# Tool pocket link for a magazine chain

## Product and need
A chain link that carries a gripper for one tool holder. Builders of small machining centres need it for magazines without a changer arm: the spindle itself stores and fetches each tool.

## Must fit
- Chain: ISO 606 16B-1, pitch 25.4 mm, pins 8.28 mm, roller links 25.45 mm wide. Every second link is a pocket, so pockets stand 50.8 mm apart.
- Holder: HSK-E32, DIN 69893. Flange 32 mm; 60° groove, root 26.5 mm, 37 mm over 4 mm balls.
- Tool axis: parallel to the chain pins, 75 mm from the line through them. The spindle works from the front and leaves sideways, away from the chain.
- Spindle nose: keep a 55 mm circle about the tool axis free, from 3 mm in front of the groove's middle.

## Targets
- Tool up to 0.5 kg, in any attitude; at least 15 N before it starts to leave.
- At most 80 N to store or fetch, clean or dirty.
- At most 0.5 mm of give under a 30 N axial push.
- Tool axis within ±0.25 mm of nominal, also after worn parts are renewed.
- Chain pull 1.5 kN.
- Mass at most 250 g without tool.
- 100,000 tool changes.
- Number face of 12 × 15 mm, seen from the front.

## Use and service
- Coolant mist and chips. The chain is oiled; the gripper never is.
- Joins the chain with hand tools.
- The pocket comes off without opening the chain, about 50 times in its life. Gripping surfaces are renewed about five times.
- A crash should spoil a cheap, quickly changed part, not chain or spindle.

## Volume and making
- 600 a year, middle price.
- The maker has a general machine shop, and suppliers for sheet work, castings, forgings, plastics, printing, heat treatment and finishing.

## Design

## Two jobs that should not share a load path

The link has to be a sound piece of 16B chain and also hold a tool 75 mm to one side. The chain pull is 1.5 kN. The tool loads are small, 80 N along the mouth and 30 N along the tool axis, but they act on a long lever. I want the pull to stay in pins and plates, and the tool side to come off without disturbing them.

The simplest layout is a front plate long enough to take the gripper directly. At 3 mm thick and 45.4 mm wide, reaching 49.5 mm from the pin line, it gives 30 × (65³ − 25.5³) / (3 × 205,000 × 102) = 0.12 mm at the tool under 30 N. I estimate 0.42 mm for the gripper itself, so the sum passes 0.5 mm. The plate would also offer only 3 mm of thread and no number face.

So the front plate ends 30 mm from the pin line, and a separate carrier block sits on it and reaches on to the gripper. The carrier is about 17.5 cm³: 47 g in aluminium or 137 g in steel. The product comes to 200 g, so a steel carrier would make it about 290 g. It is aluminium 6061-T6.

## Holding a groove with nothing to oil

Two pivoted jaws with a spring would grip well, but they bring pivots that chips can jam, and nobody will oil them. A one-piece fork with elastic arms has no joints. Its material decides the force. In acetal I estimate 75 N to bend each arm the 0.8 mm it needs. Aluminium is about 25 times stiffer, which would mean 1.9 kN. The fork is acetal.

The holder's flange lies over the fork in plan, so only what fits the groove may reach in. The groove is 4.04 mm wide at the rim, and the blade is 4 mm thick. Its edge is a 60° rib. The rib's tip circle is 27.5 mm, which clears the 26.5 mm root by 0.5 mm a side, so the holder rides on the flanks.

The noses set the snap. Extended to a point, the rib's flanks leave 23.4 mm between the noses, where the groove's flanks meet at 25 mm. Each arm therefore gives (25 − 23.4) / 2 = 0.8 mm. Once the holder is home, the noses touch it 14° past the middle with 0.17 mm of bend left, an estimated 20 N each. At a friction of 0.1, doubled by the V, it starts to leave at 2 × 20 × (sin 14° + 0.2 cos 14°) = 17 N. Ramps at 13° lead in. At their ends the flanks stand 0.4 mm a side wider than the groove, more than the 0.25 mm position error I have to accept.

On the spindle side the fork is cut down to the blade out to R29, which leaves it 2 mm in front of the groove's middle. A brace 3 mm deep stiffens the blade from behind and stops at R16.5 for the flange. Two notches leave a neck 27.5 mm wide and 7 mm thick. At 65 MPa it starts to yield, at 65 × 27.5 × 7² / 6 = 14.6 N·m, or about 660 N pushed along the tool axis. It may hold up to half as much again, about 980 N, before it breaks.

## A fork that returns to its place

Two 8 mm shoulder screws, 24 mm apart, both locate and hold the fork. Each shoulder stops 0.5 mm above the floor of its seat in the carrier, so the head always reaches the plastic. At 1.2 N·m each screw pulls 1.2 / (0.2 × 0.006) = 1 kN, which is 12 MPa under the head. I expect creep to take about half of that, so thread locker stops the screws turning. A heel on the carrier runs down past the plate's end and gives all 8.4 mm of thread a hold; without it only 3.4 mm would engage.

Two 4 mm dowels, also 24 mm apart, locate the carrier on the plate. The heel stays 0.5 mm off the plate's end and the fork 0.2 mm off the number boss, so neither upsets the location. Dowel play of 0.03 mm gives 0.03 / 24 × 51 + 0.015 = 0.08 mm at the tool. The shoulders are 0.03 mm loose in the fork and again in the carrier, which adds 0.06 / 24 × 36 + 0.03 = 0.12 mm. The smallest that ISO 7379 allows are 0.049 mm loose, which makes it 0.20 mm.

## Fifty removals on one screw

A screw from behind straight into the aluminium is cheapest, but this joint is opened 50 times at a higher load than the fork's. A threaded insert would cure the wear, though it can turn or pull out. I use a cotter joint. A steel stud stands in a bore under the number face, a cross key passes through it and rests on both wings of the carrier, and one M6 screw draws the stud toward the plate. The stud stays 0.5 mm clear of the plate, so the pull goes into the key. The thread is steel in steel, 6 mm long.

At 5 N·m the pull is about 4 kN. A push from the front tips the carrier over the plate's end at 4,000 × 11 / 45 = 980 N, which the neck may just reach. A pull toward the front lifts it at 4,000 × 10 / 66 = 610 N, before the neck goes. So the neck must be made weaker, though that adds to the axial give. Under the screw's pull the front plate bends across the bore, at several hundred MPa by estimate, but the key is closest to its limit. With the pull spread evenly it sees about 560 MPa, close to the yield of bright-drawn C45, and a well-oiled screw pulls harder. The key must therefore change to hardened 42CrMo4. I hold the torque at 5 N·m all the same, and the first clamps need a proof tightening.

## Closing the chain by hand

Riveting both plates is strongest but needs a press at the machine. I press and stake the pins in the front plate only. At the rear, a short cover plate slips on 7.47 mm journals against the pins' shoulders and is held by two E-clips, with 0.15 mm of play. The plates stand 25.6 mm apart for a 25.45 mm roller link. The cover plate ends 10 mm from the pin line, so a hex key reaches the draw screw past it.

Each plate takes 750 N. The cover plate sees 750 / ((20 − 7.5) × 3) = 20 MPa at its holes, and the front plate about 25 MPa, because the pull runs off its centre. The pins bend at about 107 MPa. Plates are hardened 42CrMo4. Pins are 16MnCr5, case-hardened where the bushes turn and soft at the ends, so that the front one can be staked.

## Making and assembling 600

At this number I avoid dies and moulds. The plates are laser cut from one thickness, hardened, and then ground in the bores. Pins and stud are turned. The key is sawn from 8 × 4 mm flat bar, then notched. Carrier and fork are milled in two set-ups each, so inside corners have cutter radii, and a 120° chamfer mill cuts the rib. Screws, dowels and clips are bought.

The pins are pressed into the front plate from behind and staked. On the bench the carrier gets its dowels, stud and key. It goes on the plate, the draw screw is tightened, and the fork follows with its two screws. Cover plate and clips go on last, and come off again to join the chain.

## Check against the brief

**Met:** mass, 200 g of 250 g. Pocket width, 45.4 mm in 50.8 mm. Number face, 15 × 17.7 mm for 12 × 15 mm. Spindle space, free to R29 from 2 mm in front of the groove's middle, for R27.5 from 3 mm. Chain pull, by the stresses above, at most 107 MPa where the pins' core yields at about 600 MPa, though the stepped pins and slip-fit plate bear less than a fully riveted link. Joining by hand, and removing the pocket with the chain closed.

**Missed in part:** storing and fetching take an estimated 64 N at a friction of 0.2, but 94 N dry and dirty, over the 80 N limit. The hold is about 17 N at nominal sizes, but perhaps 9 N at the loosest, under the 15 N asked, though above the tool's own weight of 5 N. More bend would help the hold and worsen the force. So the noses must move nearer the middle and stand in less before release, to hold 15 N at the loosest and take at most 80 N when dirty. The arms then bend less as the holder passes but keep more bend once it is home. Nearer its root, though, an arm is stiffer: it takes 75 / 0.8 = 94 N per mm as the holder passes, but 20 / 0.17 = 118 N per mm at home, where the holder touches it about 2 mm further in. The same error in size then changes the force more, and the same bend strains the arm more, so the arms may have to be thinned as well. That adds to the axial give, where the fork's 0.42 mm leaves only 0.08 mm. Noses, arm width and give have to be worked out together, with what creep takes from the bend while a tool is stored. The model still has the old noses and arms. Tool position misses ±0.25 mm with the smallest shoulders, at 0.08 + 0.20 = 0.28 mm from play. Shoulders picked to be at most 0.03 mm loose bring it to 0.2 mm, which leaves 0.05 mm for hole errors.

**To be tested:** axial give, estimated at 0.42 mm in the fork alone, with all 30 N on one side; the share of carrier and plate has still to be added. Tool position, with the picked shoulders. The clamp's stress in key and front plate, over 50 removals. The five fork changes. Coolant mist and chips, which may swell the acetal, foul the seat and rust the uncoated steel. The neck as the first thing to break, once it is weaker and plate and pins are worked out for its breaking load. The 100,000 changes are the main doubt: peak strain in the arms is an estimated 1.9 %, above the 1.2 % I would normally allow acetal, and leaves little fatigue margin. The fork is cheap to replace, but an arm that breaks lets its tool fall, so the new noses must also keep the arms within the 1.2 % before an endurance test is worth running.

**Not costed:** the price. The cotter joint adds two made pieces and is the first place to look for savings.

design.py (build123d, millimetres) builds the pieces and their assembly, and ends with product, the parts list, where each made piece names the folder of its shop programs. Its other words: joins: how the copies of a body hold; order: each copy with the way it comes from, and how far; show: about six seconds of the product at work; stands: false if it is held, hung or bolted down; mounted: what a wall, door or bench holds; set: formed after fitting; part_of: the larger machine; limbs: a latch, tab or flap that bends as part of its piece; carries: the load of its use; yearly: how many are made in a year; spec: the ratings, loads, sizes and flows of such a product; aside: pushed off its place meanwhile.

FILE: design.py
"""Tool changer chain gripper link: a connecting link that carries a snap fork for one tool holder."""

from math import atan, cos, degrees, radians, sqrt, tan

from build123d import *


# Chain face: ISO 606 16B-1. Places along y count from the line through both pins.
PITCH = 25.4
PIN_D = 8.28
PIN_L = 36.1
PLATE_GAP = 25.6  # takes a roller link 25.45 wide
PIN_XS = (-PITCH / 2, PITCH / 2)

# Link plate
PLATE_T = 3
LOBE_R = 10
WAIST_R = 15
PLATE_END = -30
PLATE_CORNER_R = 2
PIN_HOLE_D = 8.25
DRAW_Y = -19
DRAW_HOLE_D = 6.6
LINK_W = PLATE_GAP + 2 * PLATE_T

# Cover plate: it slips on once the pins are through the bushes of both roller links
COVER_HOLE_D = 7.5
COVER_FIT = 0.03
COVER_END_PLAY = 0.1
JOURNAL_D = COVER_HOLE_D - COVER_FIT
PIN_CHAMFER = 0.4

# E-clips DIN 6799 - 6 behind the cover plate
CLIP_GROOVE_D = 6
CLIP_GROOVE_W = 0.75
CLIP_D = 12
CLIP_T = 0.7
CLIP_MOUTH = 5.2

# Staked front end of the chain pin
STAKE_D = 8.8
STAKE_EDGE_R = 0.5
STAKE_LAND = 4.6
STAKE_DEPTH = 0.6

# Carrier; heights count from the front plate's face
WING_W = 33
WING_H = 10
CARRIER_BACK = -9
WING_CHAMFER = (2, 3.5)
BOSS_W = 15
BOSS_H = 20
BOSS_SLOPE = 30
BOSS_SLOPE_L = 2.3
FORK_BACK = -29
FLANGE_T = 4.5
FLANGE_ROOT_R = 1.5  # the cutter's radius
HEEL_H = 5  # gives the fork screws their thread
HEEL_Y = PLATE_END - 0.5  # clear of the plate's end
HEEL_CORNER_R = 3
HEEL_ROOT_R = 2
CHANNEL_W = 9
CHANNEL_DEPTH = 1
BORE_D = 18
BORE_DEPTH = 16.2

# Dowels ISO 8734 4 m6 x 10 set the carrier to the link plate
DOWEL_D = 4
DOWEL_L = 10
DOWEL_LEAD = (0.6, 0.15)
DOWEL_DEPTH = 6
DOWEL_SEAT_D = 3.98  # pressed into the carrier
DOWEL_SEAT_DEPTH = 7
DOWEL_HOLE_D = 4.03  # slips into the link plate
DOWEL_SPACING = 24
DOWEL_Y = -24
DOWELS = [(-DOWEL_SPACING / 2, DOWEL_Y), (DOWEL_SPACING / 2, DOWEL_Y)]

# Cross key
KEY_W = 8
KEY_T = 4
KEY_NOTCH_W = 6
KEY_NOTCH_DEPTH = 4.5
KEY_SADDLE = 0.5  # the stud is drawn into it and locks the key lengthwise
KEY_Z = WING_H - CHANNEL_DEPTH

# Draw stud
STUD_D = 17.8
STUD_GAP = 0.5  # stays clear of the plate, so that the screw pulls on the key
STUD_H = 15
STUD_CHAMFER = 0.5
STUD_SLOT_H = 6
STUD_SLOT_L = 14.5
STUD_SLOT_Z = KEY_Z + KEY_T - KEY_SADDLE - STUD_SLOT_H / 2 - STUD_GAP

# Draw screw ISO 4762 M6 x 10, class 8.8, tightened to 5 N m
DRAW_D = 6
DRAW_L = 10
DRAW_HEAD = (10, 6)
DRAW_SOCKET = (5, 3.3)

# Fork screws: shoulder screws ISO 7379 8 x 10, M6, tightened on the fork to 1.2 N m, with thread locker
SCREW_D = 6
SCREW_PITCH = 1
SCREW_L = 11
SCREW_NECK = (4.6, 2.6)
SCREW_HEAD = (13, 5.5)
SCREW_SOCKET = (4, 3.3)
SOCKET_MOUTH_R = 2.6
SHOULDER_D = 8  # the bores in fork and carrier; the shoulders set the one to the other
SHOULDER_FIT = 0.03
SHOULDER_L = 10
SHOULDER_GAP = 0.5  # to the floor of the bore, so that the head clamps the fork at any length of shoulder
SCREW_SPACING = 24
SCREW_Y = -39
SCREW_XS = (-SCREW_SPACING / 2, SCREW_SPACING / 2)

# Fork; its origin lies under the middle of the seat
SEAT_Y = -75
BASE_W = 45
BASE_L = 20.5
BASE_T = 10
BASE_PLAY = 0.2  # to the number boss
COUNTERBORE_D = 14
COUNTERBORE_DEPTH = 4
BLADE_T = 4  # midway in the base's thickness
RELIEF_R = 29  # room for the spindle nose
BRACE_W = 36.5  # under the blade, from the neck round both sides of the seat
BRACE_R = 16.5  # room for the holder's flange
NECK_W = 27.5
NOTCH_W = 6.5
BLADE_ROOT_W = 36
BLADE_TIP_W = 40
ARM_L = 11.5
ARM_ROOT = (14.5, 9)  # the arm bends along its length and in the yoke, not about one point
ARM_SPREAD = 3.2  # each nose gives 0.8 as the holder passes

# Tool face: the 60 degree gripper groove of a DIN 69893 HSK-E32 holder (flange 32, root 26.5, 37 over 4 mm balls)
SEAT_D = 27.5  # the rib's tip, clear of the groove's root
RIB_D = 24.9  # the flanks would meet here, the groove's at 25; the lower is like the upper one
RIB_ANGLE = 30
NOSE_GAP = 26  # the rib runs on round the noses, which bear on both flanks of the groove
NOSE_Y = 5.2  # the noses press 14 degrees past the middle, and so keep the holder in its seat
NOSE_R = 8
RAMP_ANGLE = 13

CARRIER_END = FORK_BACK - BASE_L
BASE_BACK = FORK_BACK - SEAT_Y
BASE_FRONT = BASE_BACK - BASE_L
NECK_Y = BASE_FRONT - NOTCH_W / 2
BLADE_Z = (BASE_T - BLADE_T) / 2
RIB_W = BLADE_T / 2 / tan(radians(RIB_ANGLE))
NOSE_BACK = 2 * degrees(atan((SEAT_D - NOSE_GAP) / 2 / NOSE_Y))
MOUTH_W = NOSE_GAP + 2 * (NOSE_R - NOSE_R / cos(radians(RAMP_ANGLE)) + (ARM_L - NOSE_Y) * tan(radians(RAMP_ANGLE)))
SHOULDER_DEPTH = SHOULDER_L - (BASE_T - COUNTERBORE_DEPTH) + SHOULDER_GAP

# Heights in the product, which lies on the ends of its pins
REAR_Z = (PIN_L - LINK_W) / 2
CLIP_Z = REAR_Z - COVER_END_PLAY - CLIP_GROOVE_W
FRONT_Z = REAR_Z + PLATE_T + PLATE_GAP
CARRIER_Z = FRONT_Z + PLATE_T
FORK_Z = CARRIER_Z + WING_H
SCREW_Z = FORK_Z - SHOULDER_DEPTH + SHOULDER_GAP
RIB_Z = FORK_Z + BASE_T / 2

UP = (Align.CENTER, Align.CENTER, Align.MIN)
DOWN = (Align.CENTER, Align.CENTER, Align.MAX)
HANGING = (Align.CENTER, Align.MAX)
STANDING = (Align.CENTER, Align.MIN)


def corners_at(sketch, x, y):
    """The corner of a sketch at (x, y), and its twin at (-x, y)."""
    return [v for v in sketch.vertices() if abs(abs(v.X) - x) + abs(v.Y - y) < 0.01]


def cover_outline():
    """Two lobes and a waist."""
    waist_y = sqrt((LOBE_R + WAIST_R) ** 2 - (PITCH / 2) ** 2)
    with BuildSketch() as outline:
        with Locations(*[(x, 0) for x in PIN_XS]):
            Circle(LOBE_R)
        Polygon((-PITCH / 2, 0), (0, -waist_y), (PITCH / 2, 0), (0, waist_y), align=None)
        with GridLocations(0, 2 * waist_y, 1, 2):
            Circle(WAIST_R, mode=Mode.SUBTRACT)
    return outline.sketch


def plate_outline():
    with BuildSketch() as outline:
        add(cover_outline())
        Rectangle(PITCH + 2 * LOBE_R, -PLATE_END, align=HANGING)
        fillet(outline.vertices().group_by(Axis.Y)[0], PLATE_CORNER_R)
    return outline.sketch


def make_link_plate():
    with BuildPart() as plate:
        extrude(plate_outline(), amount=PLATE_T)
        with Locations(*[(x, 0) for x in PIN_XS]):
            Hole(PIN_HOLE_D / 2)
        with Locations((0, DRAW_Y)):
            Hole(DRAW_HOLE_D / 2)
        with Locations(*DOWELS):
            Hole(DOWEL_HOLE_D / 2)
    return plate.part


def make_cover_plate():
    with BuildPart() as plate:
        extrude(cover_outline(), amount=PLATE_T)
        with Locations(*[(x, 0) for x in PIN_XS]):
            Hole(COVER_HOLE_D / 2)
    return plate.part


def pin_shank(length):
    """The pin from its rear end: groove for the clip, journal and shoulder for the cover plate."""
    with BuildPart() as shank:
        Cylinder(JOURNAL_D / 2, length, align=UP)
        chamfer(shank.edges().sort_by(Axis.Z)[0], PIN_CHAMFER)
        with BuildSketch(Plane.XY.offset(CLIP_Z)):
            Circle(PIN_D / 2)
            Circle(CLIP_GROOVE_D / 2, mode=Mode.SUBTRACT)
        extrude(amount=CLIP_GROOVE_W, mode=Mode.SUBTRACT)
        with Locations((0, 0, length)):
            Cylinder(PIN_D / 2, length - REAR_Z - PLATE_T, align=DOWN)
    return shank.part


def make_chain_pin():
    with BuildPart() as pin:
        add(pin_shank(CARRIER_Z))
        with Locations((0, 0, CARRIER_Z)):
            Cylinder(STAKE_D / 2, PIN_L - CARRIER_Z, align=UP)
        fillet(pin.edges().sort_by(Axis.Z)[-1], STAKE_EDGE_R)
        # The two flats that the staking punch leaves
        with BuildSketch(Plane.XY.offset(PIN_L)):
            Circle(STAKE_D)
            Rectangle(2 * STAKE_D, STAKE_LAND, mode=Mode.SUBTRACT)
        extrude(amount=-STAKE_DEPTH, mode=Mode.SUBTRACT)
    return pin.part


def carrier_outline(shoulder_y, root_r, corner_r=0):
    """Chamfered wings, widening to the fork's width at shoulder_y."""
    across, along = WING_CHAMFER
    half = [(WING_W / 2 - across, CARRIER_BACK), (WING_W / 2, CARRIER_BACK - along),
            (WING_W / 2, shoulder_y), (BASE_W / 2, shoulder_y), (BASE_W / 2, CARRIER_END)]
    with BuildSketch() as outline:
        Polygon(*[(-x, y) for x, y in half], *reversed(half), align=None)
        fillet(corners_at(outline, WING_W / 2, shoulder_y), root_r)
        if corner_r:
            fillet(corners_at(outline, BASE_W / 2, shoulder_y), corner_r)
    return outline.sketch


def make_carrier():
    with BuildPart() as carrier:
        # Body and heel
        with BuildSketch(Plane.XY.offset(-HEEL_H)):
            add(carrier_outline(HEEL_Y, HEEL_ROOT_R, HEEL_CORNER_R))
        extrude(amount=HEEL_H + WING_H)
        with BuildSketch(), Locations((0, HEEL_Y / 2)):
            Rectangle(BASE_W, -HEEL_Y)
        extrude(amount=-HEEL_H, mode=Mode.SUBTRACT)
        # Flange under the fork
        with BuildSketch(Plane.XY.offset(WING_H)):
            add(carrier_outline(FORK_BACK, FLANGE_ROOT_R))
        extrude(amount=-FLANGE_T)
        # Channel for the cross key in each wing
        reach = WING_W / 2 + BOSS_W / 2
        with BuildSketch(Plane.XY.offset(WING_H)), Locations((-reach, DRAW_Y), (reach, DRAW_Y)):
            RectangleRounded(WING_W, CHANNEL_W, FLANGE_ROOT_R)
        extrude(amount=-CHANNEL_DEPTH, mode=Mode.SUBTRACT)
        # Number boss
        with BuildSketch(Plane.YZ):
            Polygon((CARRIER_BACK, WING_H), (CARRIER_BACK, BOSS_H), (FORK_BACK + BOSS_SLOPE_L, BOSS_H),
                    (FORK_BACK, BOSS_H - BOSS_SLOPE_L / tan(radians(BOSS_SLOPE))), (FORK_BACK, WING_H), align=None)
        extrude(amount=BOSS_W / 2, both=True)
        # The stud's bore opens a window for the key on each side of the boss
        with Locations((0, DRAW_Y)):
            Cylinder(BORE_D / 2, BORE_DEPTH, align=UP, mode=Mode.SUBTRACT)
        with Locations(*DOWELS):
            Cylinder(DOWEL_SEAT_D / 2, DOWEL_SEAT_DEPTH, align=UP, mode=Mode.SUBTRACT)
        with Locations(*[(x, SCREW_Y, WING_H) for x in SCREW_XS]):
            CounterBoreHole(SCREW_D / 2, SHOULDER_D / 2, SHOULDER_DEPTH)
    return carrier.part


def make_cross_key():
    with BuildPart() as key:
        with BuildSketch():
            Rectangle(WING_W, KEY_W)
            with GridLocations(WING_W, 0, 2, 1):
                SlotOverall(2 * KEY_NOTCH_DEPTH, KEY_NOTCH_W, mode=Mode.SUBTRACT)
        extrude(amount=KEY_T)
        with Locations((0, 0, KEY_T)):
            Hole(BORE_D / 2, KEY_SADDLE)
    return key.part


def make_draw_stud():
    with BuildPart() as stud:
        Cylinder(STUD_D / 2, STUD_H, align=UP)
        chamfer(stud.edges().sort_by(Axis.Z)[0], STUD_CHAMFER)
        with BuildSketch(Plane.YZ), Locations((0, STUD_SLOT_Z)):
            SlotOverall(STUD_SLOT_L, STUD_SLOT_H)
        extrude(amount=STUD_D, both=True, mode=Mode.SUBTRACT)
        Cylinder(DRAW_D / 2, STUD_SLOT_Z, align=UP, mode=Mode.SUBTRACT)  # M6
    return stud.part


def fork_mouth():
    """Seat, noses and lead-in ramps."""
    with BuildSketch() as mouth:
        with BuildLine():
            nose = CenterArc((NOSE_GAP / 2 + NOSE_R, -NOSE_Y), NOSE_R, 180 - NOSE_BACK, NOSE_BACK + RAMP_ANGLE)
            Polyline(nose @ 1, (MOUTH_W / 2, -ARM_L), (0, -ARM_L))
            TangentArc(nose @ 0, (SEAT_D / 2, 0), tangent=-(nose % 0))
            CenterArc((0, 0), SEAT_D / 2, 0, 90)
            mirror(about=Plane.YZ)
        make_face()
    return mouth.sketch


def rib_line():
    """Where the rib's flanks would meet: round the seat and the noses, and along both ramps."""
    with BuildSketch() as line:
        add(fork_mouth())
        offset(amount=(RIB_D - SEAT_D) / 2, kind=Kind.INTERSECTION)
    return line.sketch


def fork_outline():
    """Base, notched neck and blade, without the mouth."""
    blade_back = BASE_FRONT - NOTCH_W
    with BuildSketch() as outline:
        with Locations((0, BASE_FRONT)):
            Rectangle(BASE_W, BASE_L - BASE_PLAY, align=STANDING)
            Rectangle(BLADE_ROOT_W, NOTCH_W, align=HANGING)
        Polygon((-BLADE_TIP_W / 2, -ARM_L), (BLADE_TIP_W / 2, -ARM_L),
                (BLADE_ROOT_W / 2, blade_back), (-BLADE_ROOT_W / 2, blade_back), align=None)
        with Locations((0, NECK_Y)), GridLocations(BASE_W, 0, 2, 1):
            SlotOverall(BASE_W - NECK_W, NOTCH_W, mode=Mode.SUBTRACT)
    return outline.sketch


def make_fork():
    with BuildPart() as fork:
        with BuildSketch():
            add(fork_outline())
            add(fork_mouth(), mode=Mode.SUBTRACT)
        extrude(amount=BASE_T)
        # The top is relieved down to the blade
        with Locations((0, 0, BASE_T)):
            Hole(RELIEF_R, BLADE_Z)
        # The underside keeps a brace that stiffens the blade along the tool's axis
        with BuildSketch():
            with Locations((0, NECK_Y)):
                Rectangle(BASE_W, NECK_Y + ARM_L, align=HANGING)
            Polygon((-BRACE_W / 2, 0), (BRACE_W / 2, 0), (NECK_W / 2, NECK_Y), (-NECK_W / 2, NECK_Y),
                    align=None, mode=Mode.SUBTRACT)
            Circle(BRACE_R)
        extrude(amount=BLADE_Z, mode=Mode.SUBTRACT)
        # Flanks of the rib that enters the holder's groove
        with BuildSketch(Plane.XY.offset(BLADE_Z)):
            add(rib_line())
            offset(amount=RIB_W, kind=Kind.INTERSECTION)
        flank = extrude(amount=BLADE_T / 2, taper=90 - RIB_ANGLE, mode=Mode.SUBTRACT)
        mirror(flank, about=Plane.XY.offset(BASE_T / 2), mode=Mode.SUBTRACT)
        with Locations(*[(x, SCREW_Y - SEAT_Y, BASE_T) for x in SCREW_XS]):
            CounterBoreHole(SHOULDER_D / 2, COUNTERBORE_D / 2, COUNTERBORE_DEPTH)
    return fork.part


def socket_screw(d, length, head, socket):
    """A socket head screw; head is (diameter, height), socket (across flats, depth)."""
    with BuildPart() as screw:
        Cylinder(head[0] / 2, head[1], align=UP)
        Cylinder(d / 2, length, align=DOWN)
        ends = screw.edges().filter_by(GeomType.CIRCLE).sort_by(Axis.Z)
        chamfer([ends[0], ends[-1]], d / 12)
        with BuildSketch(Plane.XY.offset(head[1])):
            RegularPolygon(socket[0] / 2, 6, major_radius=False)
        extrude(amount=-socket[1], mode=Mode.SUBTRACT)
    return screw.part


def make_fork_screw():
    """The shoulder's end lies on z = 0."""
    with BuildPart() as screw:
        with Locations((0, 0, SHOULDER_L)):
            add(socket_screw(SCREW_D, SHOULDER_L + SCREW_L, SCREW_HEAD, SCREW_SOCKET))
        Cylinder((SHOULDER_D - SHOULDER_FIT) / 2, SHOULDER_L, align=UP)
        with BuildSketch():
            Circle(SCREW_D / 2)
            Circle(SCREW_NECK[0] / 2, mode=Mode.SUBTRACT)
        extrude(amount=-SCREW_NECK[1], mode=Mode.SUBTRACT)
        with Locations((0, 0, SHOULDER_L + SCREW_HEAD[1])):
            Cone(0, SOCKET_MOUTH_R, SOCKET_MOUTH_R, align=DOWN, mode=Mode.SUBTRACT)
    return screw.part


def make_draw_screw():
    return socket_screw(DRAW_D, DRAW_L, DRAW_HEAD, DRAW_SOCKET)


def make_dowel():
    with BuildPart() as dowel:
        Cylinder(DOWEL_D / 2, DOWEL_L, align=UP)
        for end in dowel.faces().filter_by(Plane.XY):
            chamfer(end.edges(), *reversed(DOWEL_LEAD), reference=end)
    return dowel.part


def make_clip():
    with BuildPart() as clip:
        with BuildSketch():
            Circle(CLIP_D / 2)
            Circle(CLIP_GROOVE_D / 2, mode=Mode.SUBTRACT)
            Rectangle(CLIP_D, CLIP_MOUTH, align=(Align.MIN, Align.CENTER), mode=Mode.SUBTRACT)
        extrude(amount=CLIP_T)
    return clip.part


if __name__ == "__main__":
    pin, clip, dowel, fork_screw = make_chain_pin(), make_clip(), make_dowel(), make_fork_screw()
    assembly = Compound(children=[
        Location((0, 0, FRONT_Z)) * make_link_plate(),  # Link plate-1
        *[Location((x, 0, 0)) * pin for x in PIN_XS],  # Chain pin
        Location((0, 0, REAR_Z)) * make_cover_plate(),  # Cover plate-1
        *[Location((x, 0, CLIP_Z), (0, 0, 90)) * clip for x in PIN_XS],  # Clip
        Location((0, 0, CARRIER_Z)) * make_carrier(),  # Carrier-1
        *[Location((x, y, CARRIER_Z + DOWEL_DEPTH - DOWEL_L)) * dowel for x, y in DOWELS],  # Dowel
        Location((0, DRAW_Y, CARRIER_Z + STUD_GAP)) * make_draw_stud(),  # Draw stud-1
        Location((0, DRAW_Y, CARRIER_Z + KEY_Z)) * make_cross_key(),  # Cross key-1
        Location((0, DRAW_Y, FRONT_Z), (180, 0, 0)) * make_draw_screw(),  # Draw screw-1
        Location((0, SEAT_Y, FORK_Z)) * make_fork(),  # Fork-1
        *[Location((x, SCREW_Y, SCREW_Z)) * fork_screw for x in SCREW_XS],  # Fork screw
    ])

product = {
    "name": "Tool changer chain gripper link",
    "yearly": 600,
    "part_of": "tool magazine chain of a machining centre",
    "stands": False,
    "mounted": ["Chain pin-1", "Chain pin-2"],
    "pieces": {
        "Link plate": {"folder": "link_plate", "material": "alloy steel 42CrMo4", "finish": "grey steel"},
        "Cover plate": {"folder": "cover_plate", "material": "alloy steel 42CrMo4", "finish": "grey steel"},
        "Chain pin": {"folder": "chain_pin", "material": "case-hardening steel 16MnCr5", "finish": "steel", "set": True},
        "Carrier": {"folder": "carrier", "material": "aluminium 6061-T6", "finish": "aluminium"},
        "Draw stud": {"folder": "draw_stud", "material": "alloy steel 42CrMo4", "finish": "blackened steel"},
        "Cross key": {"folder": "cross_key", "material": "steel C45", "finish": "grey steel"},
        "Fork": {"folder": "fork", "material": "acetal (POM)", "finish": "white plastic"},
        "Draw screw": {"bought": f"ISO4762 M{DRAW_D}x{DRAW_L}", "finish": "blackened steel"},
        "Fork screw": {"bought": f"shoulder screw {SHOULDER_D} x {SHOULDER_L}, M{SCREW_D}, ISO 7379, 12.9",
                       "material": "alloy steel 12.9", "finish": "blackened steel", "grams": 11,
                       "threads": [{"male": True, "d": SCREW_D, "pitch": SCREW_PITCH,
                                    "from": [0, 0, -SCREW_NECK[1]], "to": [0, 0, -SCREW_L]}]},
        "Dowel": {"bought": f"hardened dowel pin {DOWEL_D} m6 x {DOWEL_L}, steel, ISO 8734",
                  "material": "hardened steel, 60 HRC", "finish": "ground steel", "grams": 1},
        "Clip": {"bought": f"DIN6799 {CLIP_GROOVE_D}", "finish": "blackened steel"},
    },
    # All three screws also have thread locker, which is not listed as a join
    "joins": [*[[f"Chain pin-{i}", "Link plate-1", how] for i in (1, 2) for how in ("press", "stake")],
              *[[f"Dowel-{i}", "Carrier-1", "press"] for i in (1, 2)],
              *[[f"Clip-{i}", f"Chain pin-{i}", "snap"] for i in (1, 2)]],
    "limbs": [{"name": name, "of": "Fork-1",
               "box": [[min(0, side * BASE_W), -ARM_L - 1, 0], [max(0, side * BASE_W), ARM_ROOT[1], BASE_T]],
               "at": [side * ARM_ROOT[0], SEAT_Y + ARM_ROOT[1], RIB_Z], "axis": [0, 0, side], "range": [0, ARM_SPREAD]}
              for name, side in (("left arm", -1), ("right arm", 1))],
    "order": [
        {"put": ["Link plate-1"]},
        {"put": ["Chain pin-1", "Chain pin-2"], "from": [0, 0, -1], "travel": 10},
        {"group": "carrier", "steps": [
            {"put": ["Carrier-1"]},
            {"put": ["Dowel-1", "Dowel-2"], "from": [0, 0, -1], "travel": 15},
            {"put": ["Draw stud-1"], "from": [0, 0, -1], "travel": 25},
            {"put": ["Cross key-1"], "from": [1, 0, 0], "travel": 42, "aside": {"Draw stud-1": [0, 0, KEY_SADDLE + 0.1]}}]},
        {"put": ["@carrier"], "from": [0, 0, 1], "travel": 15},
        {"put": ["Draw screw-1"], "from": [0, 0, -1], "travel": 15},
        {"put": ["Fork-1"], "from": [0, 0, 1], "travel": 15},
        {"put": ["Fork screw-1", "Fork screw-2"], "from": [0, 0, 1], "travel": 28},
        # These come off again by hand to join the link into its chain
        {"put": ["Cover plate-1"], "from": [0, 0, -1], "travel": 10},
        {"put": ["Clip-1", "Clip-2"], "from": [0, -1, 0], "travel": 15},
    ],
    "show": 2 * [{"move": {"left arm": ARM_SPREAD, "right arm": ARM_SPREAD}, "seconds": 2},
                 {"move": {"left arm": 0, "right arm": 0}, "seconds": 1}],
    "carries": [{"on": ["Fork-1"], "newtons": 5}],  # a tool of 0.5 kg
    "spec": {
        "size": [PITCH + 2 * LOBE_R, LOBE_R - SEAT_Y + ARM_L, SCREW_Z + SHOULDER_L + SCREW_HEAD[1]], "grams": 200,
        "mates": [["Fork-1", "HSK-E32 gripper groove", [0, SEAT_Y, RIB_Z], [0, 0, 1]],
                  ["Chain pin-1", "chain 16B"], ["Chain pin-2", "chain 16B"]],
        "loads": [{"on": "Fork-1", "newtons": 80, "way": [0, 1, 0], "at": [0, SEAT_Y + SEAT_D / 2, RIB_Z]},
                  {"on": "Fork-1", "newtons": 30, "way": [0, 0, -1], "at": [SEAT_D / 2, SEAT_Y, RIB_Z]},
                  {"on": "Chain pin-2", "newtons": 1500, "way": [1, 0, 0], "at": [PITCH / 2, 0, PIN_L / 2]}],
    },
}
